Hand-over after the visit to the rental firm: hand-pushed pipe inspection scanner

They hire inspection tools to plant contractors and need a scanner that one person pushes along a steel pipe. It reads the wall's own stray magnetic field on twelve channels, against distance. Units come back dropped, muddy and with torn leads. Their depot wants to change worn parts and damaged sensors with hand tools.

**Work**
- DN150 pipe (168.3 mm outside) is the smallest and commonest. The same unit must also scan larger pipe and flat plate.
- All round a DN150 pipe in three passes. Neighbouring tracks at most 40 mm apart, on plate too.
- Sensor faces within 4 mm of the wall and never rubbing on it, also over 3 mm weld caps.
- Distance read to 1 mm.
- Nothing on the scanner may disturb the field at the sensors.

**Handling**
- Gloved hands. Start recording and mark a spot from the grip, with a sign there that the unit is live.
- A hand may lean on the grip with 100 N, anywhere along it.
- At most 2 kg with its own leads, 350 mm long, and 200 mm high above the pipe, because of pipe racks.

**Connection**
- Their recorders stay. They supply 5 to 9 V, 2 W at most, through a cable with an eight-contact push-pull plug.

**Environment**
- Outdoors, IP54, -15 to 55 °C.

**Business**
- About 100 a year. It is a premium tool: a long hire life counts for more than a low price, but money tied up in tooling has to earn its keep.

Our side is as usual for an instrument maker: CNC milling and turning, sheet cutting and folding, printers, an electronics bench and a paint booth. We have regular suppliers for castings, mouldings, extrusions, springs, rubber, circuit boards and plating.

---

**What the brief comes down to**

Three load cases and one rule shape the scanner:
- 100 N at the rear end of the grip bends the frame.
- The sensors' own contact forces try to push whatever carries them off the pipe.
- Weld caps lift each sensor and the distance wheel by 3 mm.
- Nothing on the scanner may disturb the field at the sensors.

**Getting round a pipe and onto a plate**

1. **A jointed hoop carries the sensors.** A rigid arc is simpler. But one made for DN150 holds its outer sensors about 70 mm below the crown, so it cannot lie on plate, and a hire firm would have to ship and lose sets of arcs. The hoop has a yoke and five links a side, at pitches of 28 and 32 mm. On DN150 the hinges stand at 19° and four times 15°. Their stops are at 19.5° and 16°.

2. **Two wheels, one behind the other, on one backbone.** Four wheels would stand alone, but on a 60 mm track they sink 5.5 mm between plate and DN150, and they add mass. Two 76 mm wheels, 240 mm apart, suit any diameter. The rear one is screwed to the side of the tail, 14 mm off the middle, and so stands about 1 mm lower on DN150. The price is that the hand must keep the scanner upright: let go, it drops off the pipe, perhaps on someone under the rack. A steel-free lanyard of 10 × 1 mm nylon web, 1 m long, therefore goes along with the scanner and ties it to the user's harness. Its sewn loop is choked round the post, where the yoke below and the grip above keep it on, so the frame needs no eye. Lanyard and post are still to be drop-tested with the 2 kg that the brief allows.

3. **Friction holds the hoop.** Locking levers at ten hinges would be slow in gloves and would snag. Instead, disc springs press each tongue on a dry phenolic washer. Five rollers at about 1.25 N, on a mean arm of 80 mm, give 0.5 N m at the root. With the weight of the links I estimate 0.7 N m. The three inner hinges have 950 N of spring force: 950 × 0.2 × 4 mm × 2 faces = 1.5 N m. The two outer ones need less and have 290 N. Shims set the squeeze once, at assembly.

**Holding the gap**

4. **Each sensor rides on its own trailing lever.** The lever is 106 mm long, swings 28° and has a 44 mm roller at its tip. A torsion spring of about 0.115 N m gives 0.115 / 0.106 = 1.1 N at the roller, before weight. Acetal suits the lever: it is light, non-magnetic and runs dry on a stainless pin.

5. **The sensor stands across the roller's axle.** Mounted 20 mm behind the axle, it would move 20 × sin 14° = 4.8 mm against the wall at the end of the swing. Across the axle, the gap on plate goes only from 2.3 to 22 − 19.7 × cos 14° = 2.9 mm. The face lies 0.3 mm inside a skid on the lever, which meets anything that the roller misses.

**Carrying a leaning hand**

6. **One post under the front of the grip** leaves 42 mm for fingers above the backbone, though a cable tie round both crosses this room near the grip's middle. It pays in bending: 100 N × 151 mm = 15.1 N m, or 89 MPa in a 12 mm bar. The post is therefore 7075-T6; the rest of the frame is 6061-T6.

7. **The backbone is a 15 mm bar,** bonded and cross-pinned in yoke and tail. A round notch under it lets the encoder's shaft pass and leaves 8 mm. There the rear wheel's 84 N acts on 73 mm: 6.1 N m over 93 mm³ is 66 MPa, against a yield of about 240.

**Distance without magnets**

8. **A sprung measuring wheel, apart from the main wheels.** The rear main wheel leaves the pipe whenever the hand lets the tail rise, and the front one turns between prongs 14 mm apart, with no room for an encoder. The 54 mm measuring wheel stays down on its lever. It turns a 256-line optical disc: 170 mm / 256 = 0.66 mm a line. A magnetic encoder would be more tolerant of dirt but disturbs the sensors. After about 10 mm of lift, a toe on the housing meets the backbone, so that most of a leaning hand's load bypasses the acetal lever.

9. **Full ceramic bearings** in the main wheels (686) and the encoder (696) are hard and non-magnetic. They cost more than steel ones.

**Leads, electronics and weather**

10. **The grip is the electronics box.** It is 164 mm long with its cap and 32 mm wide, milled from the block and shut by a flush lid on foam. Two buttons and two lamps sit on top. The 120 × 40 mm board has a different number of ways for each kind of plug, so none latches in a socket of another kind. The twelve sensor plugs are alike and must be matched to their channels.

11. **Torn leads are the likeliest damage.** Each side's leads run in one bundle, tied to stays on the first and third links. With the encoder's lead they make thirteen. Potted in the front cap they would resist tearing best, but changing one sensor would mean digging out the potting and pouring it again. So they lie in a slit rubber grommet, pressed into a bush in the cap. The cap's screws squeeze its rim from 6 to 5.5 mm against the case, and a clip inside takes their pull. A bonded sleeve on each sensor takes a tug past the sensor into the lever.

**Making, at 100 a year**

No piece is drawn for a mould or a die. Whether 1,200 probe levers, 1,200 rollers or 800 hoop links a year would repay one is to be costed before release.
- Milled 6061: yoke, tail, links, encoder housing, grip case, front cap.
- Turned aluminium: backbone and post (then milled), bearing spacer, lead bush.
- Milled acetal: probe levers, encoder lever. Turned acetal: wheels and rollers.
- Turned brass: roller axles, probe sleeves, encoder shaft. Turned 303 stainless: lever pins, axle spacers.
- Coiled 301 spring wire: lever springs, in two hands.
- Laser-cut 5052: grip lid, and lead stays, which are then bent. Laser-cut foam: gaskets.
- Printed PA12: encoder cover. FR4 circuit board: signal board.
- Bought: fluxgates, encoder disc and reader, bearings, O-ring tyres, disc springs, shoulder screws, seals, buttons, lamps, recorder socket, plugs, ties, lead grommet (cut from sheet) and lanyard.

Aluminium outside is anodised, with the case and lid painted. Fits and threads are masked.

**Assembly**

1. Bond and pin backbone, yoke, tail and post.
2. Build the wheels with bearings and bonded spacers. Fit each with one M4 screw.
3. Build each lever with roller, axle, sleeve and sensor.
4. From the roots outward, hang a lever, wind its pin up to the flat and lock it, then add the next link with its washers, springs and shims.
5. Build the encoder and hang it on the tail.
6. Fit buttons, lamps, socket and board in the grip, and screw it to the post.
7. Bond the bush in the cap, pass the leads through, lay them in the grommet and press it into the bush. Latch their plugs through the open side, then fit clip, cap and lid.
8. Choke the lanyard round the post. Tie the leads with the hoop closed, where their way is longest. Set the gaps and calibrate.

**Check against the brief**

- DN150 to plate: met; the hinges go from straight to past the DN150 setting.
- Three passes: met; the sensors span about 160°, and 120° is needed.
- Tracks within 40 mm: met; 34 mm at worst, on plate.
- Gap within 4 mm, no rubbing: met on plain wall, by geometry. The middle pair leans 7° on plate, which brings its faces to 1.5 mm and its skids to 0.7 mm. Missed beside a 3 mm weld cap: with the roller on the cap and the sensor off it, the gap is up to 2.3 + 3 = 5.3 mm. A hard ceramic skid must run on the wall in the roller's place, with the face 0.3 mm inside it: 0.3 + 3 = 3.3 mm. Still to be worked out are how the acetal lever holds it, how it climbs a cap in either direction, and whether the middle pair's lean and the levers' swing stay within the other 0.7 mm.
- Distance to 1 mm: met in resolution, 0.66 mm. Accuracy depends on calibrating the tyres, and is missed in heat or cold: 35 K away from calibration, the acetal wheel changes by 35 × 0.00011 = 0.4%, or 4 mm a metre. The controller must measure the temperature and correct for it.
- Undisturbed field: to be tested. Cold-worked 301 springs and spring pins are slightly magnetic; the nearest pins lie about 50 mm from a sensor. Any that disturb it must be changed to beryllium copper.
- 100 N on the grip: met for the frame, by calculation; 89 MPa in the post, against a yield of about 500, and 66 MPa in the backbone, against about 240.
- Buttons and live sign: fitted, but not shown to serve. The buttons stand 127 mm apart, and the lamps 18 and 42 mm behind the front one, where the hand may hide them. Use in gloves is to be tested; what can't be reached or seen must move.
- Mass: to be weighed; 1.82 kg by estimate, 1.8 kg with leads and 0.02 kg for the lanyard, but without the ceramic skids.
- Length: met, 316 mm. Height above the pipe: met, about 164 mm.
- Supply: met by the power budget; 9 V × 0.15 A = 1.35 W. The rear socket is push-pull with eight contacts; its fit with the recorders' plug is to be tested.
- IP54 and temperature: to be tested.
- Drops and mud: not shown. The ceramic bearings are brittle, and hinges and rollers lie open to grit. The rental firm must say from what height units fall; then a scanner is to be dropped and muddied.
- Hand-tool repair: met for wheels, rollers and sensors. To change a sensor, the depot takes off lid and cap, opens the clip, unlatches the plug, draws the grommet from its bush and lifts that one lead out; the ties on its way are cut and renewed. The grommet's sealing and its hold on the leads are to be tested. Changing an inner lever means parting the hoop at the next hinge.
- Cost: not costed.

Two more weak spots. Wet hinges hold only about 1.05 N m, and they must never be greased. The lead loops stand 36 to 48 mm above the roller axles, so the sides need room in a crowded rack.

**Not yet fit for the pipe rack**

The model that follows has neither the ceramic skid called for above, against the wide gap beside a weld cap, nor the lanyard. The skid holds up the release, and so do the distance's correction for temperature and the lanyard's drop test.

design.py (build123d, millimetres) builds the pieces and their assembly, and ends with product, the parts list, where each made piece names the folder of its shop programs. Part 1 of 3:

FILE: design.py
"""Hand-pushed twelve-channel pipe scanner for metal magnetic memory testing, on its display pipe."""

import math
from functools import cache

from build123d import *


# The scanner's own frame has its origin amid the hoop: x forward along the pipe, z up, the near side -y.

# Display pipe and stand
PIPE_D, PIPE_WALL, PIPE_L, PIPE_Z = 168.3, 0.6, 1056, 228
PIPE_BEAD_X, PIPE_BEAD_R, PIPE_BAND = 462, 3, 0.8
STAND_L, STAND_W, STAND_RIM, STAND_WALL, STAND_H = 476, 218, 25, 4, 160
STAND_SLOT, STAND_SLOT_PITCH, STAND_RIB_H = (78, 26), (112, 98), 11
STAND_LEG_X, STAND_LEG_Y = 188, 81

HUB_X, HUB_Y, LEAN, TAIL_UP = -108, -24, 5, 7.5
NEAR, FAR = -1, 1
HOOP_ANGLES = (13, *[14] * 4)  # each hinge is set by hand, both arms alike
SCAN_ANGLES = (19, *[15] * 4)  # the setting that stands the probes square on DN150

# Shop sizes
FILLET = 2.1  # inside corners are round for a 4 mm cutter
LEAD_IN = 0.4
ROUNDOVER_PILOT = 1  # a rounded edge runs out about the cutter's axis, so far off the face
SLIP = 0.02  # play of a locating fit, off the shaft
TAP_DRILL = {2: 1.6, 2.5: 2.05, 3: 2.5, 4: 3.3}
COARSE = {2: 0.4, 2.5: 0.45, 3: 0.5, 4: 0.7}

# Hoop
FRAME_T = 12
ROOT_Y, ROOT_PITCH, LINK_PITCH = 23, 28, 32
PITCHES = (ROOT_PITCH, *[LINK_PITCH] * 4)  # the far arm mirrors the near one
ROOT_SWING, LINK_SWING = 19.5, 16  # each way from straight, for pipes from 150 mm to flat plate
KNUCKLE_FRONT, KNUCKLE_BACK, KNUCKLE_IN, KNUCKLE_OUT, KNUCKLE_R = 10, -13.5, 11, 6, 3
FORK_W, FORK_FLOOR, FORK_PLAY = 7.4, 8, 0.1
NECK_W, NECK_T = 9, 8
NECK_START = KNUCKLE_OUT - KNUCKLE_R  # inside the fork the tongue is as thick as the knuckle
# Each hinge turns on the shoulder of a screw that is seated in the rear ear. Disc springs in the front ear press the tongue on a dry friction washer
HINGE_D, HINGE_L, HINGE_HEAD, HINGE_THREAD_L, HINGE_NECK = 5, 14, (8, 3), 7, (3, 1)
FRICTION_WASHER, THRUST_WASHER, CLIP_WASHER = (5.2, 11.5, 1), (5.3, 10, 1), (4.3, 9, 0.8)
HINGE_SHIMS = (5.1, 10, 1)  # DIN 988 5 x 10, under the screw's head; picked at assembly to give each stack its squeeze, the thickest next to the springs
DISC_SPRING, DISC_CONE, STACK_SEAT = (5.2, 10, 0.5), 0.25, 10.2  # DIN 2093 A 10
# Discs nested, and such packs in series. The three inner hinges of an arm hold 1.5 N m against 0.7 at most, the two outer ones 0.45 against 0.15.
INNER_STACK, OUTER_STACK, INNER_HINGES = (3, 3), (1, 8), 3
TONGUE_BACK, TONGUE_FRONT = FRICTION_WASHER[2] - FORK_W / 2, FORK_W / 2 - FORK_PLAY
STACK_X = TONGUE_FRONT + THRUST_WASHER[2]
STACK_L = HINGE_L - FORK_W / 2 - HINGE_SHIMS[2] - STACK_X
LUG_W, LUG_IN, LUG_END, LUG_REACH, LUG_CORNER = 5, 4, 5, 8, 0.5
PIVOT_X = KNUCKLE_BACK - LUG_REACH
CENTRE_CANT = 7  # the yoke's two lugs lean, so that the middle probes point at the pipe's axis too
YOKE_FILLET = 1.6  # beside them the corners are round for a 3 mm cutter
# A stay on the neck of the first and the third link carries the bundle of leads; the knuckle's step keeps it from turning
STAY_LINKS, STAY_W, STAY_T, STAY_PLAY, STAY_CORNER, STAY_HOLE, STAY_SCREW_L = (1, 3), 8, 2.5, 0.2, 2, 3.4, 8
STAY_FOOT, STAY_BEND_R, STAY_RISE, STAY_ARM, STAY_BAR, STAY_EYE = 10, 3, 20, 34, 6, 3

# Yoke, backbone, tail and post
PRONG_IN, PRONG_OUT, PRONG_ROOT, BOSS_W, BOSS_T, YOKE_END = 7.05, 12, -50, 20, 20, -92
AXLE_X, AXLE_Z, AXLE_HOLE, AXLE_L, HANGER_R, HANGER_CORNER = -10, -10, 4.1, 25, 5.5, 5  # each axle is an M4 cap screw
BACKBONE_D, BACKBONE_EDGE = 15, 0.5
# Diameter, length and root radius of the backbone's spigots; they are bonded, and pinned near their ends by spring pins
FRONT_SPIGOT, REAR_SPIGOT, CROSS_PIN_D, CROSS_PIN_IN = (14, 20, 2), (10, 16, 1), 3, 6
NOTCH_R, NOTCH_DEPTH = 6, 7  # room for the encoder's shaft under the backbone
TAIL_START, TAIL_W, TAIL_T, TAIL_END, TAIL_ARM_Y, REAR_X = -200, 14, 14, -281, -30, -250
TAIL_R, TAIL_ROUND_L = 4, 36
POST_X, POST_D = -61, 12
# The post stands at its full size in a socket of the yoke and in one of the grip, where a screw at its top draws it tight
POST_FOOT, POST_TOP, POST_VENT, POST_SCREW_Z, POST_SCREW_L, POST_SPOT_D, POST_SPOT_X = -7, 70, 8, 64, 14, 7.5, 2

# Wheels
WHEEL_D, WHEEL_CORD, WHEEL_T, WHEEL_HUB_D, WHEEL_HUB_L = 76, 4, 7, 20, 12
WHEEL_BEARING = (6, 13, 5)  # bearing 686, sealed on both sides
WHEEL_BORE, WHEEL_SEAT = 11, WHEEL_BEARING[1] - 0.08  # a press fit in acetal, still tight at 60 C
SPACER_D, SPACER_T, SPACER_L, SPACER_EDGE = 8, 0.95, 7, 0.3  # two flanged sleeves meet amid each wheel and take the axle's clamping force
REAR_Y = TAIL_W / 2 + SPACER_L
ROLLER_D, ROLLER_CORD, ROLLER_T, ROLLER_BOSS, ROLLER_BORE = 44, 2.5, 3.6, 0.3, 10
ROLLER_HEAD_D, ROLLER_HEAD_T, ROLLER_RECESS, ROLLER_EDGE, ROLLER_PLAY = 14, 1, 14.5, 0.3, 0.16
ROLLER_BOSS_END, ROLLER_FLOOR = ROLLER_PLAY / 2 - ROLLER_T / 2 - ROLLER_BOSS, ROLLER_T / 2 - ROLLER_HEAD_T - ROLLER_PLAY / 2

# Levers, drawn at the middle of their swing with the pivot at the origin; on their stops they hang clear of each other in the tightest hoop
LEVER_L, LEVER_MID, LEVER_SWING = 106, 14, 14
LEVER_W, LEVER_T, LEVER_NOSE, LEVER_KNEE, LEVER_PLAY = 12, 9, 5.5, 10, 0.15
HEAD_X, HEAD_Z = -LEVER_L * math.cos(math.radians(LEVER_MID)), -LEVER_L * math.sin(math.radians(LEVER_MID))
HEAD_W, HEAD_BACK, HEAD_TOP, HEAD_STEP = 9.5, 11, 12, 24
HEAD_HOLE_X, HEAD_HOLE_D, HEAD_HOLE_DEPTH = 8.5, 2.5, 5  # the small hole ahead of the lead
SKID_W, SKID_TOP, SKID_BOTTOM, SKID_R = 7, 10, 20, 9  # under the axle and within the tyre at every angle; it rides over what the roller misses
ROLLER_Y = HEAD_W / 2 + ROLLER_BOSS + ROLLER_T / 2
PIN_D, PIN_L, PIN_HEAD_D, PIN_HEAD_L, PIN_SLOT, PIN_SLOT_DEPTH = 4, 12, 6, 10, 2, 4  # the slot takes the spring's tang and a flat key
PIN_FLAT, PIN_FLAT_L, PIN_HEAD_Y = 0.5, 3.4, LEVER_W / 2 + 0.1  # the set screw's flat fixes the preload and keeps the pin in
HOOK_R, HOOK_DEPTH, HOOK_HOLE, HOOK_SCREW_L = 22, 7, 1.6, 8  # the spring's hook: from the pivot, and under the lever's back
WIRE, COIL_R, COILS, COIL_PITCH, WIRE_BEND, PRELOAD = 1.2, 4.4, 4, 1.3, 1.8, 43  # whole coils; preload at mid swing
HOOK_L, TANG_ANGLE, TANG_L = 10, 132, 4.8
HOOK_UNDER = HOOK_DEPTH + (HOOK_HOLE - WIRE) / 2
SPRING_AT = {NEAR: 26, FAR: 18}

# Probes. Each stands across its roller's axle, so that its gap does not change as the lever swings.
PROBE_D, PROBE_PLAY, PROBE_BORE, PROBE_L, PROBE_TRAVEL, PROBE_FLAT, PROBE_SCREW_L = 6.5, 0.05, 4.1, 37, 5, 0.4, 5
PROBE_TIP, SLEEVE_END = -19.7, -8  # below the axle, with the collar down on the lever: the sensor's face stays inside the skid
SLEEVE_COLLAR_D, KEY_W, KEY_L = 8, 2, 1
SENSOR_D, SENSOR_HOLE, BOOT_D, BOOT_L = 4, 4.2, 5.5, 4
RELIEF_WALL, RELIEF_SHRUNK, RELIEF_LAP, RELIEF_L = 0.4, 0.9, 4.5, 6  # the strain relief grips the sleeve's collar and, shrunk thicker, the lead's jacket
RELIEF_TOP = PROBE_L + BOOT_L + 1 + RELIEF_L

# Encoder
ENCODER_PIVOT_X, ENCODER_Y, ENCODER_L, ENCODER_MID, ENCODER_SWING = -262, -15, 85, 18, 18
ENCODER_PIN_TILT = 10  # winds its spring further than those of the probes
# The wheel lifts 10 mm from where it works; at this slope of the lever a toe of the housing meets the backbone and takes the hand's load
ENCODER_TOP, TOE_X, TOE_L, TOE_R = 2.7, (7, 14), 12, 1
ENCODER_AF, ENCODER_EAR, ENCODER_EAR_R, ENCODER_TAB, ENCODER_TAB_T, TAB_SCREW_X = 32, (-9.5, 16.5), 3.8, 34, 6, 28
ENCODER_BEARING, SHAFT_SEAL = (6, 15, 5), (7, 11, 2)  # a pair of 696 bearings, pressed into one seat, and the lip seal outside them
BEARING_SPACER = (12.8, 14.9, 6)  # between their outer rings
ENCODER_SEAT, SEAT_FLOOR = ENCODER_BEARING[1] - 0.01, SHAFT_SEAL[2] - LEVER_W / 2
HOUSING_TOP = SEAT_FLOOR + 2 * ENCODER_BEARING[2] + BEARING_SPACER[2]
COVER_DIMPLE = (9, 0.5)
COVER_L, COVER_WALL, COVER_BOSS_R, COVER_SEAT, COVER_SCREWS = 16, 1.5, 3.3, 11, (ENCODER_EAR, (7.6, -9.6))
GROMMET_Z, GROMMET_HOLE, LEAD_TIE_Y = 9.8, 5, 10.6  # the lead passes over the code disc, whose hub lies under it
READER_SCREWS, READER_H, READER_SOCKET, READER_TURN, DISC_D, DISC_AT, DISC_SCREW_Z = ((11.6, 3.2), (11.6, -3.2)), 9, (6.2, 0.6), -30, 17, 6.7, 4
SHAFT_D, SHAFT_NECK_D, SHAFT_REACH, SHAFT_FLAT, SHAFT_FLAT_L, SHAFT_OUT = 5, 6, 20, 0.5, 6, 7
COLLAR_D, COLLAR_L, COLLAR_EDGE = SHAFT_SEAL[0], 3, 0.3
METER_D, METER_CORD, METER_T, METER_TRACK, METER_HUB_D, METER_HUB_L, METER_PIN = 54, 3, 9, 4, 16, 8, (2, 16)  # hub and cross pin
FOAM_T, PAD_H, PAD_D = 1.5, 1, 4.4  # pads and ledges let a foam gasket be squeezed by a third

# Grip
GRIP_FRONT, GRIP_L, GRIP_W, GRIP_Z, GRIP_H, GRIP_R, GRIP_BLEND = -53, 159, 32, 50, 68, 2, 5
GRIP_BACK, GRIP_TOP = GRIP_FRONT - GRIP_L, GRIP_Z + GRIP_H
GRIP_SHOULDER = GRIP_TOP - GRIP_W / 2
LABEL_X, LABEL_Z, LABEL_R, LABEL_DEPTH = (-183, -106), (59, 98), 3.1, 0.3  # the recess for the type plate, on the near side
# It is hollowed from the far side and shut there by a flush lid
ROOM_X, ROOM_Z, ROOM_R, GRIP_WALL = (-203, -60.5), (58, 99), 5.5, 2.5
VAULT_X, VAULT_Y, VAULT_TOP, VAULT_R = (-170, -92), (-8, 5), 111, 18  # the hollow under the crown, between the centres of its round ends; it stops short of the buttons' threads
LID_X, LID_Z, LID_T, LID_PLAY, LID_LEDGE, LID_SCREW_L = (-206, -57), (51.7, 105.3), 2.5, 0.2, 0.8, 8
LID_SCREWS = [(-74 - 42 * n, z) for n in range(4) for z in (55.2, GRIP_SHOULDER)]
LID_Y = GRIP_W / 2 - LID_T
GASKET_Y = LID_Y - PAD_H
PORT_Y, PORT_IN, CAP_T, CAP_SCREW_L = 9.5, 4.5, 5, 10
PORTS = (*[(y, z) for z in (GRIP_Z + PORT_IN, GRIP_SHOULDER) for y in (-PORT_Y, PORT_Y)], (0, GRIP_TOP - PORT_IN))
WINDOW_Z, WINDOW_D = 84, 21  # where the leads leave the case; their plugs pass through it
BUSH_D, BUSH_L, BUSH_EDGE, BUSH_PLAY = 25, 9, 1, 0.1
BUSH_FLANGE_D, BUSH_FLANGE_T = 29, 2  # the bush is bonded in the cap; its flange presses on an O-ring in the case
LEAD_GROMMET = (23, 5.5)  # the cap's screws squeeze it between the bush's lip and the rim of the window
SEAL_D, SEAL_CORD, SEAL_GROOVE_W, SEAL_GROOVE_DEPTH = 27, 1.5, 2, 1.15  # squeezed by 23%
CLIP_X, CLIP_D, CLIP_W, CLIP_T, CLIP_LEGS, CLIP_SCREW_AT, CLIP_END = -72, 12, 10, 1.2, 2.6, 14, 19  # the P-clip that anchors the leads
CLIP_Y, CLIP_BLOCK_X, CLIP_BLOCK_TOP = CLIP_D / 2 + CLIP_T - CLIP_LEGS, CLIP_X - CLIP_W / 2, 75
SOCKET_Z, SOCKET_THREAD, SOCKET_OUT, SOCKET_IN = 93, (12, 1), 10, 12  # M12 x 1 panel socket with its shell outside, to the ends of its solder cups
BUTTON_X, BUTTON_THREAD, BUTTON_SEAT, BUTTON_TRAVEL, BUTTON_L, TAG_L = (-68, -195), (12, 0.75), (14.6, 1.8), 1.5, 18, 5
LAMP_X, LAMP_ANGLE, LAMP_D, LAMP_L = (-110, -86), 40, 3, 5
PLUG_D, PLUG_L, ELBOW_L = 15, 38, 11
TIE_X, TIE_BITE = -131, 0.3
# The board lies on four lands and two ledges of the near wall, its sockets toward the lid; its y runs downward
BOARD_L, BOARD_H, BOARD_T, BOARD_R, BOARD_X, BOARD_Y, BOARD_Z = 120, 40, 1.6, 2, -139.5, -8.5, 78.5
BOARD_NOTCH, BOARD_HOLE, BOARD_LEDGE, LAND = (-48.5, -14), 2.7, 1.5, 4  # the notch lets it pass the rear button
BOARD_SCREWS = ((56, 16), (56, -16), (-44, -16), (-56, 16))
LEAD_D, PLUG_H = 3, 7.3
# The bundle of an arm, link by link: the radius of its ring of leads and each one's angle in it; they leave it from the rear
SIX_LEADS, THREE_LEADS = (3.1, dict(enumerate((180, 120, 240, 60, 300, 0)))), (1.8, {3: 120, 4: 240, 5: 0})
BUNDLES = {1: SIX_LEADS, 2: SIX_LEADS, 3: THREE_LEADS}
TIE_W, TIE_T, TIE_HEAD = 2.5, 1, (5, 3.6, 4.7)
# Each lead's loop, from its roller's axle, and the angles at which it rises and turns inward there
LEAD_LOOPS, MARKED_LOOP = (*[(15, 12, 44, 0, 45)] * 2, *[(19, 6, 44, 0, 0)] * 3, (19, 6, 48, 0, 0)), (29, 8, 36, 45, 0)
# JST GH sockets on the board, from its middle. Each kind of lead has its own number of ways, so that none latches in the socket of another kind
PROBE_WAYS, ENCODER_WAYS, RECORDER_WAYS, BUTTON_WAYS, LAMP_WAYS, WAY_PITCH = 6, 5, 4, 3, 2, 1.25
PROBE_SOCKETS = [(x, y) for x in (31, 18.5, -5) for y in (-13, -3.5, 6, 15.5)]
ENCODER_SOCKET, RECORDER_SOCKET = (-17.5, 15.5), (-32.5, -15.5)
BUTTON_SOCKETS, LAMP_SOCKETS = ((45.5, -15.5), (-54.5, 3)), ((-22.5, -15.5), (-15, -15.5))
# The probes' leads and the encoder's lie in two rings, which the clip draws together: each one's radius and angle in the bush
OUTER, INNER, CLIP_DRAW = 8, 3.2, 0.56
LEAD_RINGS = (*[(OUTER, a) for a in (130, 170, 210, 250)], (INNER, 135), (INNER, 225), *[(OUTER, a) for a in (10, 330, 90, 50)], (INNER, 45), (INNER, 315), (OUTER, 290))


def sin(degrees):
    return math.sin(math.radians(degrees))


def cos(degrees):
    return math.cos(math.radians(degrees))


def point(place, at=(0, 0, 0)):
    return [round(v, 4) for v in (place * Pos(*at)).position]


def way(place, along):
    return [round(v, 6) for v in (place * Pos(*along)).position - place.position]


def rod(d, start, end, at=(0, 0, 0), along=(0, 0, 1), mode=Mode.ADD):
    """A round feature between two distances along an axis."""
    with Locations(Plane(at, z_dir=along).offset(start)):
        Cylinder(d / 2, end - start, align=(Align.CENTER, Align.CENTER, Align.MIN), mode=mode)


def bore(d, start, end, at=(0, 0, 0), along=(0, 0, 1)):
    rod(d, start, end, at, along, Mode.SUBTRACT)


def taper(d0, d1, start, end, at=(0, 0, 0), along=(0, 0, 1), mode=Mode.SUBTRACT):
    """A countersink, lead-in or drill point."""
    with Locations(Plane(at, z_dir=along).offset(start)):
        Cone(d0 / 2, d1 / 2, end - start, align=(Align.CENTER, Align.CENTER, Align.MIN), mode=mode)


def block(x, y, z, mode=Mode.ADD):
    """A box between two values on each axis."""
    with Locations((min(x), min(y), min(z))):
        Box(abs(x[1] - x[0]), abs(y[1] - y[0]), abs(z[1] - z[0]), align=(Align.MIN,) * 3, mode=mode)


def outline(corners):
    """A flat shape through corners (u, v) or (u, v, radius)."""
    with BuildSketch() as sketch:
        Polygon(*[c[:2] for c in corners], align=None)
        for u, v, radius in (c for c in corners if len(c) > 2):
            fillet(sketch.vertices().sort_by_distance((u, v, 0))[0], radius)
    face = sketch.sketch.face()
    return Sketch([face if face.normal_at().Z > 0 else -face])


def hole(at, along, d, depth, **more):
    return {"at": list(at), "along": list(along), "d": d, "depth": depth, **more}


def tapped(at, along, size, length, through=False):
    """A coarse thread of that length, with room for the tap's lead."""
    length += 2 * COARSE[size] * through
    return hole(at, along, TAP_DRILL[size], round(length + 1.6 * COARSE[size], 2), tap=size, tap_depth=round(length, 2))


def drilled(at, along, d, depth, **more):
    return hole(at, along, d, depth, countersink=d + 2 * LEAD_IN, **more)


def reamed(at, along, d, depth, **more):
    return hole(at, along, round(d - 0.2, 1), depth, ream=d, countersink=d + 2 * LEAD_IN, **more)


def drill(holes):
    """Holes as drill, tap, reamer and countersink leave them; exit is where one comes out and is countersunk again."""
    for h in holes:
        axis, d = (h["at"], h["along"]), h.get("ream", h["d"])
        bore(h["d"], 0, h["depth"], *axis)
        taper(h["d"], 0, h["depth"], h["depth"] + 0.3 * h["d"], *axis)
        if "ream" in h:
            bore(d, 0, h["depth"] - 0.5, *axis)
        if "tap" in h:
            bore(h["tap"], 0, h["tap_depth"], *axis)
        if "countersink" in h:
            sunk = (h["countersink"] - d + 0.2) / 2
            taper(h["countersink"], d - 0.2, 0, sunk, *axis)
            if "exit" in h:
                taper(d - 0.2, h["countersink"], h["exit"] - sunk, h["exit"], *axis)


def ends(part, size=LEAD_IN):
    """Breaks the outer edge at both ends of a turned piece."""
    faces = part.faces().filter_by(Plane.XY).sort_by(Axis.Z)
    chamfer([*faces[0].outer_wire().edges(), *faces[-1].outer_wire().edges()], size)


def plain_ring(bore_d, outside, length):
    with BuildPart() as ring:
        rod(outside, 0, length)
        bore(bore_d, 0, length)
    return ring.part


# Hoop and frame


def lug_corners(shoulder, y, way, width=LUG_W, root_r=FILLET):
    """The lug that a lever forks over; it points along x, and its square end is the lever's stop."""
    tip, half = shoulder + way * (LUG_REACH + LUG_END), width / 2
    return [(shoulder, y + half, root_r), (tip, y + half, LUG_CORNER), (tip, y - half, LUG_CORNER), (shoulder, y - half, root_r)]


def fork_corners(y):
    """The fork round a hinge at y."""
    out, floor, half = y + KNUCKLE_OUT, y - FORK_FLOOR, FORK_W / 2
    return [(KNUCKLE_FRONT, out), (half, out), (half, floor, FILLET), (-half, floor, FILLET), (-half, out), (KNUCKLE_BACK, out)]


def knuckle_section(y0, y1):
    """The hoop seen along the pipe, rounded at its knuckle ends."""
    half = FRAME_T / 2
    return outline([(y0, -half, KNUCKLE_R), (y1, -half, KNUCKLE_R), (y1, half, KNUCKLE_R), (y0, half, KNUCKLE_R)])


def lug_holes(place, outboard, height=FRAME_T):
    """The lever pin's hole and, across it, its set screw's, which runs down the z of that place."""
    upright = way(place, (0, 0, 1))[2]
    mouth = (height / 2 + 2 * math.sqrt(1 - upright**2)) / upright
    return [reamed(point(place, (0, outboard * LUG_W / 2, 0)), way(place, (0, -outboard, 0)), PIN_D, LUG_W + 1),
            tapped(point(place, (0, 0, mouth)), way(place, (0, 0, -1)), 3, 2 * mouth, through=True)]


def fork_holes(y):
    """The springs' seat in the front ear, and the pivot's thread in the rear one."""
    return [hole((KNUCKLE_FRONT, y, 0), (-1, 0, 0), STACK_SEAT, KNUCKLE_FRONT - FORK_W / 2 + 1), tapped((-FORK_W / 2, y, 0), (-1, 0, 0), 4, HINGE_THREAD_L + 2.4)]


def link_outline(pitch, swing):
    """The tongue's square end meets the floor of the fork at the end of the swing."""
    tip, neck = (FRAME_T / 2 * sin(swing) - FORK_FLOOR) / cos(swing), NECK_W / 2
    inboard, waist = pitch - KNUCKLE_IN, KNUCKLE_OUT + 1
    return outline([(TONGUE_FRONT, tip, 2.4), (TONGUE_FRONT, waist, 3), (neck, waist + 2, 3), (neck, inboard, FILLET), (KNUCKLE_FRONT, inboard, 3), *fork_corners(pitch),
                    *lug_corners(KNUCKLE_BACK, pitch - LUG_IN, -1), (KNUCKLE_BACK, inboard, 2), (-neck, inboard, FILLET), (-neck, waist + 2, 3), (TONGUE_BACK, waist, 3), (TONGUE_BACK, tip, 1.4)])


def stay_y(pitch):
    return pitch - KNUCKLE_IN - STAY_PLAY - STAY_W / 2


def link_holes(pitch):
    return [reamed((TONGUE_FRONT, 0, 0), (-1, 0, 0), HINGE_D, FORK_W), *fork_holes(pitch), *lug_holes(Pos(PIVOT_X, pitch - LUG_IN, 0), FAR),
            tapped((0, stay_y(pitch), FRAME_T / 2), (0, 0, -1), 3, FRAME_T, through=True)]


def link(pitch, swing):
    """Alike above and below, so that it serves both arms."""
    with BuildPart() as part:
        extrude(link_outline(pitch, swing), FRAME_T / 2, both=True)
        extrude(Plane.YZ * knuckle_section(-pitch, pitch + KNUCKLE_OUT), 40, both=True, mode=Mode.INTERSECT)
        for way in (1, -1):
            block((-20, 20), (NECK_START, pitch - KNUCKLE_IN), (way * NECK_T / 2, way * FRAME_T), Mode.SUBTRACT)
        drill(link_holes(pitch))
    return part.part


def make_root_link():
    return link(ROOT_PITCH, ROOT_SWING)


def make_hoop_link():
    return link(LINK_PITCH, LINK_SWING)


# The stay's foot lies on z = 0, its screw at the origin; its arm rises toward -x, and the bundle lies on the bar beyond its eye
STAY_KNEE = Pos(-STAY_FOOT, 0, STAY_T + STAY_BEND_R) * Rot(Y=STAY_RISE) * Pos(0, 0, -STAY_BEND_R)


def make_lead_stay():
    r = STAY_BEND_R + STAY_T / 2
    with BuildPart() as stay:
        with BuildLine(Plane.XZ) as path:
            Line((NECK_W / 2, STAY_T / 2), (-STAY_FOOT, STAY_T / 2))
            bend = CenterArc((-STAY_FOOT, STAY_T + STAY_BEND_R), r, -90, -STAY_RISE)
            PolarLine(bend @ 1, STAY_ARM, 180 - STAY_RISE)
        with BuildSketch(Plane((NECK_W / 2, 0, STAY_T / 2), x_dir=(0, 1, 0), z_dir=(-1, 0, 0))):
            Rectangle(STAY_W, STAY_T)
        sweep(path=path.line)
        upright = stay.edges().filter_by(lambda edge: abs(edge.length - STAY_T) < 0.01).sort_by(Axis.X)
        fillet([*upright[:2], *upright[-2:]], STAY_CORNER)
        with BuildSketch(Plane(STAY_KNEE * Pos(STAY_BAR + STAY_EYE / 2 - STAY_ARM, 0, 0))):
            Rectangle(STAY_EYE, STAY_EYE)
        extrude(amount=-STAY_T, mode=Mode.SUBTRACT)
        bore(STAY_HOLE, 0, STAY_T)
    return stay.part


def yoke_outline(lug=()):
    """Its prongs taper, to let the leaning levers pass."""
    half = [(PRONG_ROOT, PRONG_IN, 4), (KNUCKLE_FRONT, PRONG_IN, 2), *fork_corners(ROOT_Y), *lug, (KNUCKLE_BACK, PRONG_OUT, YOKE_FILLET), (POST_X + 2, BOSS_W / 2), (YOKE_END, BOSS_W / 2)]
    return outline(half + [(x, -y, *r) for x, y, *r in reversed(half)])


def boss_outline(back=YOKE_END):
    """The thick end of the yoke, round the sockets of post and backbone."""
    half = BOSS_W / 2
    return outline([(back, -half), (POST_X + half, -half, 8), (POST_X + half, half, 8), (back, half)])


def centre_lug(side):
    return Pos(PIVOT_X, side * (ROOT_Y - LUG_IN), 0) * Rot(X=-side * CENTRE_CANT)


def centre_lug_outline():
    """About its pivot, with a foot that lies within the rear ear."""
    half = LUG_W / 2 + 2 * YOKE_FILLET
    return outline([(LUG_REACH + 1, half), (LUG_REACH, half), *lug_corners(LUG_REACH, 0, -1, root_r=YOKE_FILLET), (LUG_REACH, -half), (LUG_REACH + 1, -half)])


FRONT_PIN_X, REAR_PIN_X = YOKE_END + FRONT_SPIGOT[1] - CROSS_PIN_IN, TAIL_START - REAR_SPIGOT[1] + CROSS_PIN_IN


def seat_bore(d, depth, at, along):
    """A bored seat with a flat floor and a lead-in."""
    bore(d, 0, depth, at, along)
    taper(d + 2 * LEAD_IN, d, 0, LEAD_IN, at, along)


def yoke_holes():
    prong = PRONG_OUT - PRONG_IN
    axle = [hole((AXLE_X, -PRONG_OUT, AXLE_Z), (0, 1, 0), AXLE_HOLE, prong + 1, countersink=AXLE_HOLE + LEAD_IN), tapped((AXLE_X, PRONG_OUT, AXLE_Z), (0, -1, 0), 4, prong, through=True)]
    return [hole((POST_X, 0, BOSS_T / 2), (0, 0, -1), POST_VENT, BOSS_T + 1), drilled((POST_X, -BOSS_W / 2, 0), (0, 1, 0), CROSS_PIN_D, BOSS_W + 1),
            drilled((FRONT_PIN_X, 0, BOSS_T / 2), (0, 0, -1), CROSS_PIN_D, BOSS_T + 1), *axle,
            *[h for side in (NEAR, FAR) for h in (*fork_holes(side * ROOT_Y), *lug_holes(centre_lug(side), side))]]


def make_yoke():
    with BuildPart() as boss:
        extrude(boss_outline(), BOSS_T / 2, both=True)
        fillet([edge for edge in boss.faces().filter_by(Plane.XY).edges() if edge.center().X > YOKE_END + 1], KNUCKLE_R)
    with BuildPart() as yoke:
        extrude(yoke_outline(), FRAME_T / 2, both=True)
        for side in (NEAR, FAR):
            extrude(centre_lug(side) * centre_lug_outline(), FRAME_T, both=True)
        extrude(Plane.YZ * knuckle_section(-ROOT_Y - KNUCKLE_OUT, ROOT_Y + KNUCKLE_OUT), 100, both=True, mode=Mode.INTERSECT)
        for side in (NEAR, FAR):
            block((AXLE_X - HANGER_R, AXLE_X + HANGER_R), (side * PRONG_IN, side * PRONG_OUT), (-FRAME_T / 2, AXLE_Z - HANGER_R))
        fillet(yoke.edges().filter_by(Axis.Y).group_by(Axis.Z)[0], HANGER_CORNER)
        add(boss.part)
        seat_bore(POST_D, BOSS_T / 2 - POST_FOOT, (POST_X, 0, BOSS_T / 2), (0, 0, -1))
        seat_bore(*FRONT_SPIGOT[:2], (YOKE_END, 0, 0), (1, 0, 0))
        drill(yoke_holes())
    return yoke.part


def tail_outline():
    half, shoulder = TAIL_W / 2, ENCODER_PIVOT_X - LUG_REACH
    return outline([(TAIL_START, half), (TAIL_END, half, 3), (TAIL_END, TAIL_ARM_Y, 2), (shoulder, TAIL_ARM_Y, 2),
                    *reversed(lug_corners(shoulder, ENCODER_Y, 1)), (shoulder, -half, FILLET), (TAIL_START, -half)])


ENCODER_LUG = Pos(ENCODER_PIVOT_X, ENCODER_Y, 0) * Rot(Z=180)
ENCODER_PIN = ENCODER_LUG * Rot(Y=-ENCODER_PIN_TILT)


def tail_holes():
    """The seat's countersink clears the radius at the spigot's root."""
    d, length, root_r = REAR_SPIGOT
    return [tapped((REAR_X, TAIL_W / 2, 0), (0, -1, 0), 4, TAIL_W, through=True), hole((TAIL_START, 0, 0), (-1, 0, 0), d - 0.2, length + 1.5, ream=d, countersink=d + 2 * root_r),
            drilled((REAR_PIN_X, 0, TAIL_T / 2), (0, 0, -1), CROSS_PIN_D, TAIL_T + 1), *lug_holes(ENCODER_PIN, FAR, TAIL_T)]


def make_tail():
    """Its edges are rounded where it runs into the backbone."""
    run_out = TAIL_START - TAIL_ROUND_L
    with BuildSketch(Plane.YZ.offset(run_out)) as corners:
        Rectangle(TAIL_W, TAIL_T)
        RectangleRounded(TAIL_W, TAIL_T, TAIL_R, mode=Mode.SUBTRACT)
    with BuildPart() as tail:
        extrude(tail_outline(), TAIL_T / 2, both=True)
        extrude(corners.sketch, TAIL_ROUND_L, dir=(1, 0, 0), mode=Mode.SUBTRACT)
        for corner in corners.sketch.faces():
            side = math.copysign(1, corner.center().Y)
            revolve(corner, Axis((run_out, side * (TAIL_W / 2 + ROUNDOVER_PILOT), 0), (0, 0, -side)), 90, mode=Mode.SUBTRACT)
        drill(tail_holes())
    return tail.part


def cross_pin_hole(z, d, pin_d=CROSS_PIN_D):
    return hole((d / 2, 0, z), (-1, 0, 0), pin_d, d + 1)


BACKBONE_L, NOTCH_Z = YOKE_END - TAIL_START, ENCODER_PIVOT_X + ENCODER_L - TAIL_START
BACKBONE_HOLES = [cross_pin_hole(x - TAIL_START, spigot[0]) for x, spigot in ((REAR_PIN_X, REAR_SPIGOT), (FRONT_PIN_X, FRONT_SPIGOT))]
BLEND_L = math.sqrt(FRONT_SPIGOT[2] ** 2 - (FRONT_SPIGOT[2] - (BACKBONE_D - FRONT_SPIGOT[0] + SLIP) / 2) ** 2)


def make_backbone():
    """The front spigot blends into the bar with no shoulder, and stops on the floor of its socket."""
    (front_d, front_l, blend_r), (rear_d, rear_l, root_r) = FRONT_SPIGOT, REAR_SPIGOT
    r, front, rear = BACKBONE_D / 2, (front_d - SLIP) / 2, (rear_d - SLIP) / 2
    with BuildPart() as backbone:
        with BuildSketch(Plane.XZ):
            with BuildLine():
                Polyline((front, BACKBONE_L), (front, BACKBONE_L + front_l), (0, BACKBONE_L + front_l), (0, -rear_l), (rear, -rear_l), (rear, -root_r))
                RadiusArc((rear, -root_r), (rear + root_r, 0), root_r)
                Polyline((rear + root_r, 0), (r - BACKBONE_EDGE, 0), (r, BACKBONE_EDGE), (r, BACKBONE_L - BLEND_L))
                RadiusArc((r, BACKBONE_L - BLEND_L), (front, BACKBONE_L), blend_r)
            make_face()
        revolve(axis=Axis.Z)
        ends(backbone)
        with BuildSketch(Plane.XZ):
            with Locations((r - NOTCH_DEPTH + 2 * NOTCH_R, NOTCH_Z)):
                SlotOverall(4 * NOTCH_R, 2 * NOTCH_R)
        extrude(amount=BACKBONE_D, both=True, mode=Mode.SUBTRACT)
        drill(BACKBONE_HOLES)
    return backbone.part


POST_HOLES = [hole((0, POST_D / 2, 0), (0, -1, 0), CROSS_PIN_D, POST_D + 1), cross_pin_hole(POST_SCREW_Z, POST_D, 4.3)]


def make_post():
    """The screw's head lies in the counterbore at its top."""
    with BuildPart() as post:
        rod(POST_D - SLIP, POST_FOOT, POST_TOP)
        ends(post)
        bore(POST_SPOT_D, POST_SPOT_X, POST_D, (0, 0, POST_SCREW_Z), (1, 0, 0))
        drill(POST_HOLES)
    return post.part


# Wheels


def rim_d(d, cord):
    """The tyre is stretched into a half-round groove."""
    return d - cord


def tyre_groove(d, cord):
    Torus((d - cord) / 2, cord / 2, mode=Mode.SUBTRACT)


def make_main_wheel():
    seat, width = WHEEL_SEAT, WHEEL_BEARING[2]
    with BuildPart() as wheel:
        rod(rim_d(WHEEL_D, WHEEL_CORD), -WHEEL_T / 2, WHEEL_T / 2)
        ends(wheel)
        rod(WHEEL_HUB_D, -WHEEL_HUB_L / 2, WHEEL_HUB_L / 2)
        ends(wheel)
        tyre_groove(WHEEL_D, WHEEL_CORD)
        bore(WHEEL_BORE, -WHEEL_HUB_L, WHEEL_HUB_L)
        for way in (1, -1):
            bore(seat, WHEEL_HUB_L / 2 - width, WHEEL_HUB_L, along=(0, 0, way))
            taper(seat, seat + 2 * LEAD_IN, WHEEL_HUB_L / 2 - LEAD_IN, WHEEL_HUB_L / 2, along=(0, 0, way))
    return wheel.part


def make_axle_spacer():
    """Bonded in a bearing's inner ring, so that the wheel goes in and comes out as one piece."""
    with BuildPart() as spacer:
        rod(WHEEL_BEARING[0] - SLIP, 0, SPACER_L)
        rod(SPACER_D, SPACER_L - SPACER_T, SPACER_L)
        ends(spacer, SPACER_EDGE)
        bore(AXLE_HOLE, 0, SPACER_L)
        taper(AXLE_HOLE, AXLE_HOLE + 2 * SPACER_EDGE, SPACER_L - SPACER_EDGE, SPACER_L)
    return spacer.part


def make_roller():
    """Its boss, toward -z, keeps it off the lever; the axle's head lies in the recess."""
    with BuildPart() as roller:
        rod(rim_d(ROLLER_D, ROLLER_CORD), -ROLLER_T / 2, ROLLER_T / 2)
        ends(roller, ROLLER_EDGE)
        tyre_groove(ROLLER_D, ROLLER_CORD)
        rod(ROLLER_RECESS, ROLLER_BOSS_END, 0)
        bore(ROLLER_BORE, -ROLLER_T, ROLLER_T)
        bore(ROLLER_RECESS, ROLLER_FLOOR, ROLLER_T)
    return roller.part


ROLLER_JOURNAL, PROBE_IN_AXLE = ROLLER_BORE - 0.06, ROLLER_HEAD_T - ROLLER_T / 2 - ROLLER_Y
ROLLER_AXLE_END = PROBE_IN_AXLE - HEAD_W / 2
ROLLER_AXLE_HOLES = [hole((0, ROLLER_JOURNAL / 2, PROBE_IN_AXLE), (0, -1, 0), PROBE_D - 0.2, ROLLER_BORE + 1, ream=PROBE_D),
                     tapped((0, 0, ROLLER_HEAD_T), (0, 0, -1), 3, ROLLER_HEAD_T - PROBE_IN_AXLE - PROBE_D / 2, through=True)]


def make_roller_axle():
    """The probe's sleeve passes through it and keeps it in the lever; the set screw in its middle clamps the two, brass on brass."""
    with BuildPart() as axle:
        rod(ROLLER_HEAD_D, 0, ROLLER_HEAD_T)
        rod(ROLLER_JOURNAL, ROLLER_AXLE_END, 0)
        ends(axle)
        drill(ROLLER_AXLE_HOLES)
    return axle.part


METER_PIN_Z = (METER_T + METER_HUB_L) / 2
METER_HOLES = [cross_pin_hole(METER_PIN_Z, METER_HUB_D, METER_PIN[0])]


def make_measuring_wheel():
    with BuildPart() as wheel:
        rod(rim_d(METER_D, METER_CORD), -METER_T / 2, METER_T / 2)
        rod(METER_HUB_D, 0, METER_T / 2 + METER_HUB_L)
        ends(wheel)
        with Locations((0, 0, METER_TRACK / 2), (0, 0, -METER_TRACK / 2)):
            tyre_groove(METER_D, METER_CORD)
        bore(SHAFT_D, -METER_T, METER_T + METER_HUB_L)
        drill(METER_HOLES)
    return wheel.part


# Levers, springs and probes


def on_back(mid, along, under=0):
    """A point (x, z) on a lever, along its back from the knee and under it."""
    return -LEVER_KNEE - along * cos(mid) + under * sin(mid), LEVER_NOSE - along * sin(mid) - under * cos(mid)


def hook_at(mid):
    """How far along the back the spring's hook lies."""
    beside = LEVER_NOSE * cos(mid) + LEVER_KNEE * sin(mid) - HOOK_UNDER
    return math.sqrt(HOOK_R**2 - beside**2) - LEVER_KNEE * cos(mid) + LEVER_NOSE * sin(mid)


def nose_corners(mid):
    """A lever's forked end, from under its knee round the pivot to its back."""
    x, z = on_back(mid, 0, LEVER_T)
    return [(x - (z + LEVER_NOSE) * cos(mid) / sin(mid), -LEVER_NOSE, 6), (LEVER_NOSE, -LEVER_NOSE, 5.4), (LEVER_NOSE, LEVER_NOSE, 5.4), (-LEVER_KNEE, LEVER_NOSE, 6)]


def fork_outline(swing):
    """The fork from the side. Its floor is a ridge; at either end of the swing one flank lies flat on the lug's end."""
    reach = 2 * LEVER_NOSE
    ridge, foot = -LUG_END / cos(swing), -(LUG_END + reach * sin(swing)) / cos(swing)
    return outline([(reach, reach), (foot, reach), (ridge, 0), (foot, -reach), (reach, -reach)])


def fork(swing):
    extrude(Plane.XZ * fork_outline(swing), (LUG_W + LEVER_PLAY) / 2, both=True, mode=Mode.SUBTRACT)


def across(x, z, width=LEVER_W):
    return (x, width / 2, z), (0, -1, 0)


def down_from_back(mid, along):
    x, z = on_back(mid, along)
    return (x, 0, z), (sin(mid), 0, -cos(mid))


def nose_holes(mid):
    """The pivot, the hole for the spring's hook, and the screw that pinches it."""
    return [hole(*across(0, 0), PIN_D - 0.1, LEVER_W + 1, ream=PIN_D + 0.05, countersink=PIN_D + 2 * LEAD_IN, exit=LEVER_W),
            hole(*across(*on_back(mid, hook_at(mid), HOOK_DEPTH)), HOOK_HOLE, LEVER_W + 1, countersink=HOOK_HOLE + 2 * LEAD_IN, exit=LEVER_W),
            tapped(*down_from_back(mid, hook_at(mid)), 3, LEVER_T, through=True)]


def probe_lever_outline():
    top, bottom, back, front = HEAD_Z + HEAD_TOP, HEAD_Z - SKID_BOTTOM, HEAD_X - HEAD_BACK, HEAD_X + HEAD_BACK
    run, throat = (LEVER_NOSE - top) / sin(LEVER_MID), (LEVER_T * sin(LEVER_MID) - LEVER_KNEE - front) / cos(LEVER_MID)
    return outline([*nose_corners(LEVER_MID), (*on_back(LEVER_MID, run), 8), (back, top, 4), (back, bottom, SKID_R), (front, bottom, SKID_R), (*on_back(LEVER_MID, throat, LEVER_T), 6)])


def probe_lever_holes():
    top, down = HEAD_Z + HEAD_TOP, (0, 0, -1)
    return [*nose_holes(LEVER_MID), reamed(*across(HEAD_X, HEAD_Z, HEAD_W), ROLLER_BORE, HEAD_W + 1, exit=HEAD_W),
            hole((HEAD_X, 0, top), down, PROBE_D - 0.2, HEAD_TOP - SLEEVE_END + 0.8, ream=PROBE_D, countersink=PROBE_D + LEAD_IN),
            hole((HEAD_X, 0, top), down, SENSOR_HOLE, HEAD_TOP + SKID_BOTTOM + 1), hole((HEAD_X + HEAD_HOLE_X, 0, top), down, HEAD_HOLE_D, HEAD_HOLE_DEPTH)]


def make_probe_lever():
    with BuildPart() as lever:
        extrude(Plane.XZ * probe_lever_outline(), LEVER_W / 2, both=True)
        fork(LEVER_SWING)
        for side in (NEAR, FAR):
            for width, top in ((HEAD_W, 0), (SKID_W, HEAD_Z - SKID_TOP)):
                block((HEAD_X - 2 * HEAD_BACK, HEAD_X + HEAD_STEP), (side * width / 2, side * LEVER_W), (2 * HEAD_Z, top), Mode.SUBTRACT)
        drill(probe_lever_holes())
    return lever.part


def make_lever_pin():
    """Its flat looks toward +x, and its slot runs square to the flat."""
    with BuildPart() as pin:
        rod(PIN_HEAD_D, 0, PIN_HEAD_L)
        rod(PIN_D - SLIP, -PIN_L, 0)
        ends(pin)
        with BuildSketch(Plane.YZ):
            with Locations((0, PIN_HEAD_L)):
                SlotOverall(2 * PIN_SLOT_DEPTH, PIN_SLOT, rotation=90)
        extrude(amount=PIN_HEAD_D, both=True, mode=Mode.SUBTRACT)
        block((PIN_D / 2 - PIN_FLAT, PIN_D), (-PIN_D, PIN_D), (-PIN_HEAD_Y - PIN_FLAT_L / 2, -PIN_HEAD_Y + PIN_FLAT_L / 2), Mode.SUBTRACT)
    return pin.part


LEG_L = math.sqrt(HOOK_R**2 - COIL_R**2)
COIL_Y = LEVER_W / 2 + WIRE_BEND + 0.1


def leg_angle(mid):
    """How far a spring is turned about the pivot for its hook to lie in the lever's hole."""
    x, z = on_back(mid, hook_at(mid), HOOK_UNDER)
    return math.degrees(math.atan2(COIL_R, LEG_L) - math.atan2(-z, -x))


def spring_turn(side):
    """The angle through which the coils run, as fitted: the tang stands upright in the pin's slot."""
    return 360 * COILS + round(270 - TANG_ANGLE + leg_angle(LEVER_MID)) + LEVER_MID - SPRING_AT[side]


def spring_line(side):
    """The wire's middle as hook, bend, leg, curl and tang; the leg runs along x, under the coils."""
    turn = spring_turn(side)
    y = COIL_Y + COIL_PITCH * turn / 360
    bend = [(-LEG_L + WIRE_BEND * (1 - cos(a)), COIL_Y - WIRE_BEND * (1 - sin(a)), -COIL_R) for a in (0, 45, 90)]
    x0, z0 = (COIL_R - WIRE_BEND) * sin(turn), -(COIL_R - WIRE_BEND) * cos(turn)
    curl = [(x0 + WIRE_BEND * sin(a), y, z0 - WIRE_BEND * cos(a)) for a in (turn, turn + TANG_ANGLE / 2, turn + TANG_ANGLE)]
    hook = [(-LEG_L, COIL_Y - WIRE_BEND - HOOK_L, -COIL_R), bend[0]]
    tang = [curl[-1], (curl[-1][0] + TANG_L * cos(turn + TANG_ANGLE), y, curl[-1][2] + TANG_L * sin(turn + TANG_ANGLE))]
    return [[(x, side * y, z) for x, y, z in run] for run in (hook, bend, [bend[-1], (0, COIL_Y, -COIL_R)], curl, tang)]


def lever_spring(side):
    hook, bend, leg, curl, tang = spring_line(side)
    coils = (COIL_Y - WIRE / 2 - 0.05, COIL_Y + COIL_PITCH * spring_turn(side) / 360 + WIRE / 2 + 0.05, (0, 0, 0), (0, side, 0))
    with BuildPart() as spring:
        rod(2 * COIL_R + WIRE + 0.1, *coils)
        bore(2 * COIL_R - WIRE - 0.1, *coils)
        for straight, arc, *more in ((hook, bend, leg), (tang, curl)):
            with BuildLine() as line:
                ThreePointArc(*arc)
                for run in (straight, *more):
                    Line(*run)
            path = line.wire()
            with BuildSketch(Plane(path @ 0, z_dir=path % 0)):
                Circle(WIRE / 2)
            sweep(path=path)
    return spring.part


def make_near_lever_spring():
    return lever_spring(NEAR)


def make_far_lever_spring():
    return lever_spring(FAR)


# Sleeve and sensor have the sensor's face at z = 0
SLEEVE_FOOT, SLEEVE_SEAT = SLEEVE_END - PROBE_TIP, HEAD_TOP - PROBE_TIP
FLAT_ENDS = (-PROBE_TIP - PROBE_TRAVEL - 1.5, -PROBE_TIP + 1.8)


def make_probe_sleeve():
    """The set screw's tip lies on the flat, which keys the sleeve and ends its travel; the notch above it keys the sensor."""
    with BuildPart() as sleeve:
        rod(PROBE_D - PROBE_PLAY, SLEEVE_FOOT, SLEEVE_SEAT)
        rod(SLEEVE_COLLAR_D, SLEEVE_SEAT, PROBE_L)
        ends(sleeve)
        bore(PROBE_BORE, 0, PROBE_L)
        block((-PROBE_D, PROBE_FLAT - PROBE_D / 2), (-PROBE_D, PROBE_D), FLAT_ENDS, Mode.SUBTRACT)
        with BuildSketch(Plane.YZ):
            with Locations((0, PROBE_L)):
                SlotOverall(2 * KEY_L + KEY_W, KEY_W, rotation=90)
        extrude(amount=-SLEEVE_COLLAR_D, mode=Mode.SUBTRACT)
    return sleeve.part


def make_fluxgate():
    """The key under its boot stands square to its tangential axis, which so lies along the pipe."""
    with BuildPart() as fluxgate:
        rod(SENSOR_D, 0, PROBE_L)
        chamfer(fluxgate.edges().sort_by(Axis.Z)[0], LEAD_IN)
        taper(BOOT_D, LEAD_D + 1, PROBE_L, PROBE_L + BOOT_L, mode=Mode.ADD)
        block((0.2 - BOOT_D / 2, 0), (0.03 - KEY_W / 2, KEY_W / 2 - 0.03), (PROBE_L - KEY_L, PROBE_L))
    return fluxgate.part

def make_strain_relief():
    """Shrunk and bonded on the sleeve's collar and on the lead, it takes a pull past the sensor into the lever."""
    inside = [(SLEEVE_COLLAR_D / 2, PROBE_L - RELIEF_LAP), (SLEEVE_COLLAR_D / 2, PROBE_L), (LEAD_D / 2, RELIEF_TOP - RELIEF_L), (LEAD_D / 2, RELIEF_TOP)]
    with BuildPart() as relief:
        with BuildSketch(Plane.XZ):
            Polygon(*[(r + (RELIEF_SHRUNK if z > PROBE_L else RELIEF_WALL), z) for r, z in inside], *[(r + SLIP, z) for r, z in reversed(inside)], align=None)
        revolve(axis=Axis.Z)
    return relief.part


# Encoder; housing, gasket and cover have the shaft along z and the lever toward -x, its back toward +y

BACK_ABOVE_PIVOT = LEVER_NOSE * cos(ENCODER_MID) + LEVER_KNEE * sin(ENCODER_MID)
KNEE_FROM_PIVOT = LEVER_KNEE * cos(ENCODER_MID) - LEVER_NOSE * sin(ENCODER_MID)
TAB_TOP = BACK_ABOVE_PIVOT - LEVER_T


def encoder_lever_outline():
    run = ENCODER_L - KNEE_FROM_PIVOT - ENCODER_AF / 2
    return outline([*nose_corners(ENCODER_MID), (*on_back(ENCODER_MID, run), 1), (*on_back(ENCODER_MID, run, LEVER_T), FILLET + 0.2)])


def encoder_lever_holes():
    return [*nose_holes(ENCODER_MID), hole(*down_from_back(ENCODER_MID, ENCODER_L - KNEE_FROM_PIVOT - TAB_SCREW_X), 3.4, LEVER_T + 1)]


def make_encoder_lever():
    with BuildPart() as lever:
        extrude(Plane.XZ * encoder_lever_outline(), LEVER_W / 2, both=True)
        fork(ENCODER_SWING)
        drill(encoder_lever_holes())
    return lever.part


def encoder_outline(tab=False):
    """An octagon with an ear for one screw; the housing has a tab under the lever as well."""
    a, b, (x, y), r = ENCODER_AF / 2, ENCODER_AF / 2 * math.tan(math.pi / 8), ENCODER_EAR, ENCODER_EAR_R
    under = TAB_TOP - ENCODER_TAB_T
    toward_lever = [(-a, TAB_TOP, FILLET), (-ENCODER_TAB, TAB_TOP), (-ENCODER_TAB, under, 2), (-a - b - under, under, 3)] if tab else [(-a, -b, 3)]
    ear = [(x + r, a, FILLET), (x + r, y + r, 2), (x - r, y + r, r), (x - r, a + b + x - r, 3)]
    return outline([(-b, -a, 3), (b, -a, 3), (a, -b, 3), (a, b, 3), (b, a, 3), *ear, (-a, b, 3), *toward_lever])


def encoder_room(boss_r=COVER_BOSS_R):
    with BuildSketch() as room:
        RegularPolygon(ENCODER_AF / 2 - COVER_WALL, 8, major_radius=False, rotation=22.5)
        with Locations(*COVER_SCREWS):
            Circle(boss_r, mode=Mode.SUBTRACT)
    return room.sketch


def toe_outline():
    """Its top lies along the underside of the backbone when the lever is right up."""
    back, front = ((x, ((x + ENCODER_L) * sin(ENCODER_TOP) - BACKBONE_D / 2) / cos(ENCODER_TOP), TOE_R) for x in TOE_X)
    return outline([back, *[(x, x + 1 - ENCODER_AF * cos(45), TOE_R) for x in TOE_X], front])


def housing_holes():
    down = (0, 0, -1)
    return [*[tapped((*at, HOUSING_TOP), down, 2.5, 7) for at in COVER_SCREWS], *[tapped((*at, HOUSING_TOP), down, 2, 5) for at in READER_SCREWS],
            tapped((-TAB_SCREW_X, TAB_TOP, 0), (0, -1, 0), 3, ENCODER_TAB_T, through=True)]


def make_encoder_housing():
    with BuildPart() as housing:
        extrude(encoder_outline(tab=True), LEVER_W / 2, both=True)
        extrude(encoder_outline(), HOUSING_TOP)
        extrude(toe_outline(), -LEVER_W / 2 - TOE_L)
        bore(SHAFT_SEAL[1], -LEVER_W / 2, SEAT_FLOOR)
        taper(SHAFT_SEAL[1] + 2 * COLLAR_EDGE, SHAFT_SEAL[1], -LEVER_W / 2, COLLAR_EDGE - LEVER_W / 2)
        seat_bore(ENCODER_SEAT, HOUSING_TOP - SEAT_FLOOR, (0, 0, HOUSING_TOP), (0, 0, -1))
        drill(housing_holes())
    return housing.part


def make_bearing_spacer():
    return plain_ring(*BEARING_SPACER)


def make_encoder_gasket():
    with BuildPart() as gasket:
        extrude(encoder_outline(), FOAM_T)
        extrude(encoder_room(ENCODER_EAR_R), FOAM_T, mode=Mode.SUBTRACT)
        for at in COVER_SCREWS:
            bore(PAD_D, 0, FOAM_T, (*at, 0))
    return gasket.part


def make_encoder_cover():
    with BuildPart() as cover:
        extrude(encoder_outline(), COVER_L)
        chamfer(cover.faces().sort_by(Axis.Z)[-1].edges(), 1)
        extrude(encoder_room(), COVER_L - 2, mode=Mode.SUBTRACT)
        bore(COVER_DIMPLE[0], COVER_L - COVER_DIMPLE[1], COVER_L)
        for at in COVER_SCREWS:
            rod(PAD_D, -PAD_H, 0, (*at, 0))
            bore(2.8, -PAD_H, COVER_L, (*at, 0))
            bore(4.9, COVER_SEAT, COVER_L, (*at, 0))
        bore(GROMMET_HOLE, ENCODER_AF / 4, ENCODER_AF, (0, 0, GROMMET_Z), (0, 1, 0))
    return cover.part


COLLAR_END, NECK_END, JOURNAL_END = SEAT_FLOOR - COLLAR_L, SEAT_FLOOR - SHAFT_REACH, HOUSING_TOP - 0.3
SHAFT_ENDS = (NECK_END - METER_T - METER_HUB_L, HOUSING_TOP + SHAFT_OUT)
SHAFT_HOLES = [cross_pin_hole(NECK_END - METER_T / 2 - METER_PIN_Z, SHAFT_D, METER_PIN[0])]


def make_encoder_shaft():
    """The seal's lip runs on the collar, and comes on over the collar's chamfered end."""
    with BuildPart() as shaft:
        rod(COLLAR_D, COLLAR_END, SEAT_FLOOR)
        rod(ENCODER_BEARING[0] - SLIP, SEAT_FLOOR, JOURNAL_END)
        ends(shaft, COLLAR_EDGE)
        rod(SHAFT_NECK_D, NECK_END, COLLAR_END)
        rod(SHAFT_D - SLIP, *SHAFT_ENDS)
        ends(shaft)
        block((SHAFT_D / 2 - SHAFT_FLAT, SHAFT_D), (-SHAFT_D, SHAFT_D), (SHAFT_ENDS[1] - SHAFT_FLAT_L, SHAFT_ENDS[1]), Mode.SUBTRACT)
        drill(SHAFT_HOLES)
    return shaft.part


def make_shaft_seal():
    d, outside, width = SHAFT_SEAL
    with BuildPart() as seal:
        with BuildSketch(Plane.XZ):
            Polygon((d / 2 - 0.1, 0.5), (d / 2 + 0.3, 0), (outside / 2, 0), (outside / 2, width), (outside / 2 - 0.7, width), (outside / 2 - 0.7, 0.7), (d / 2 + 0.3, 0.9), align=None)
        revolve(axis=Axis.Z)
    return seal.part


def make_code_disc():
    with BuildPart() as disc:
        rod(7.5, 0, DISC_AT)
        rod(10, 1.5, DISC_AT)
        rod(DISC_D, DISC_AT - 0.2, DISC_AT + 0.2)
        bore(SHAFT_D, 0, SHAFT_OUT)
        bore(3, 0, 6, (0, 0, DISC_SCREW_Z), (1, 0, 0))
    return disc.part


READER_PLUG = Pos(*READER_SOCKET, PAD_H + GROMMET_Z) * Rot(Z=READER_TURN)


def make_reader():
    """It laps the bearing's outer ring and keeps it in; the lead's keyed plug is on top."""
    with BuildPart() as reader:
        block((6, 14), (-5.4, 5.4), (0, READER_H))
        block((0, 9.3), (-6, 6), (DISC_AT - 0.8, DISC_AT + 0.8), Mode.SUBTRACT)
        with Locations(READER_PLUG):
            Box(3.6, 5, 2 * (PAD_H + GROMMET_Z - READER_H))
        for at in READER_SCREWS:
            bore(2.2, 0, READER_H, (*at, 0))
    return reader.part


def make_grommet():
    with BuildPart() as grommet:
        rod(8, -COVER_WALL - 1.5, 1.5)
        fillet(grommet.edges().filter_by(GeomType.CIRCLE), 0.6)
        bore(9, -COVER_WALL, 0)
        rod(GROMMET_HOLE, -COVER_WALL, 0)
        bore(LEAD_D, -4, 4)
    return grommet.part


# Grip; its section is drawn in y and z, its hollows in x and z


def grip_outline(corner=GRIP_R):
    half = GRIP_W / 2
    with BuildSketch() as section:
        with BuildLine():
            Polyline((-half, GRIP_SHOULDER), (-half, GRIP_Z), (half, GRIP_Z), (half, GRIP_SHOULDER))
            ThreePointArc((half, GRIP_SHOULDER), (0, GRIP_TOP), (-half, GRIP_SHOULDER))
        make_face()
        if corner:
            fillet(section.vertices().group_by(Axis.Y)[0], corner)
    return section.sketch


def panel(xs, zs, radius, inset=0):
    (x0, x1), (z0, z1) = (xs[0] + inset, xs[1] - inset), (zs[0] + inset, zs[1] - inset)
    return outline([(x0, z0, radius), (x1, z0, radius), (x1, z1, radius), (x0, z1, radius)])


def lid_outline(inset=0):
    return panel(LID_X, LID_Z, ROOM_R + LID_LEDGE - inset, inset)


def room_outline(step_x=CLIP_X + CLIP_W / 2 + 0.25):
    """The room steps back round the post's socket and, deeper down, round the clip's block."""
    (back, front), (low, high) = ROOM_X, ROOM_Z
    return outline([(back, low, ROOM_R), (step_x, low, ROOM_R), (step_x, CLIP_BLOCK_TOP), (front, CLIP_BLOCK_TOP, ROOM_R), (front, high, ROOM_R), (back, high, ROOM_R)])


BOARD_PORTS = [(BOARD_X + x, BOARD_Z - y) for x, y in BOARD_SCREWS]


def well_outline():
    """The hollow under the board, between its ledges and the lands of its screws."""
    (x0, z0), (x1, z1), (x2, z2), (x3, z3) = BOARD_PORTS
    low, high, back, front = ROOM_Z[0] + BOARD_LEDGE, ROOM_Z[1] - BOARD_LEDGE, ROOM_X[0], CLIP_BLOCK_X
    return outline([(x0 - LAND, low, ROOM_R), (x0 - LAND, z0 + LAND), (front, z0 + LAND, ROOM_R), (front, z1 - LAND, ROOM_R), (x1 - LAND, z1 - LAND), (x1 - LAND, high, ROOM_R),
                    (x2 + LAND, high, ROOM_R), (x2 + LAND, z2 - LAND), (back, z2 - LAND, ROOM_R), (back, z3 + LAND, ROOM_R), (x3 + LAND, z3 + LAND), (x3 + LAND, low, ROOM_R)])
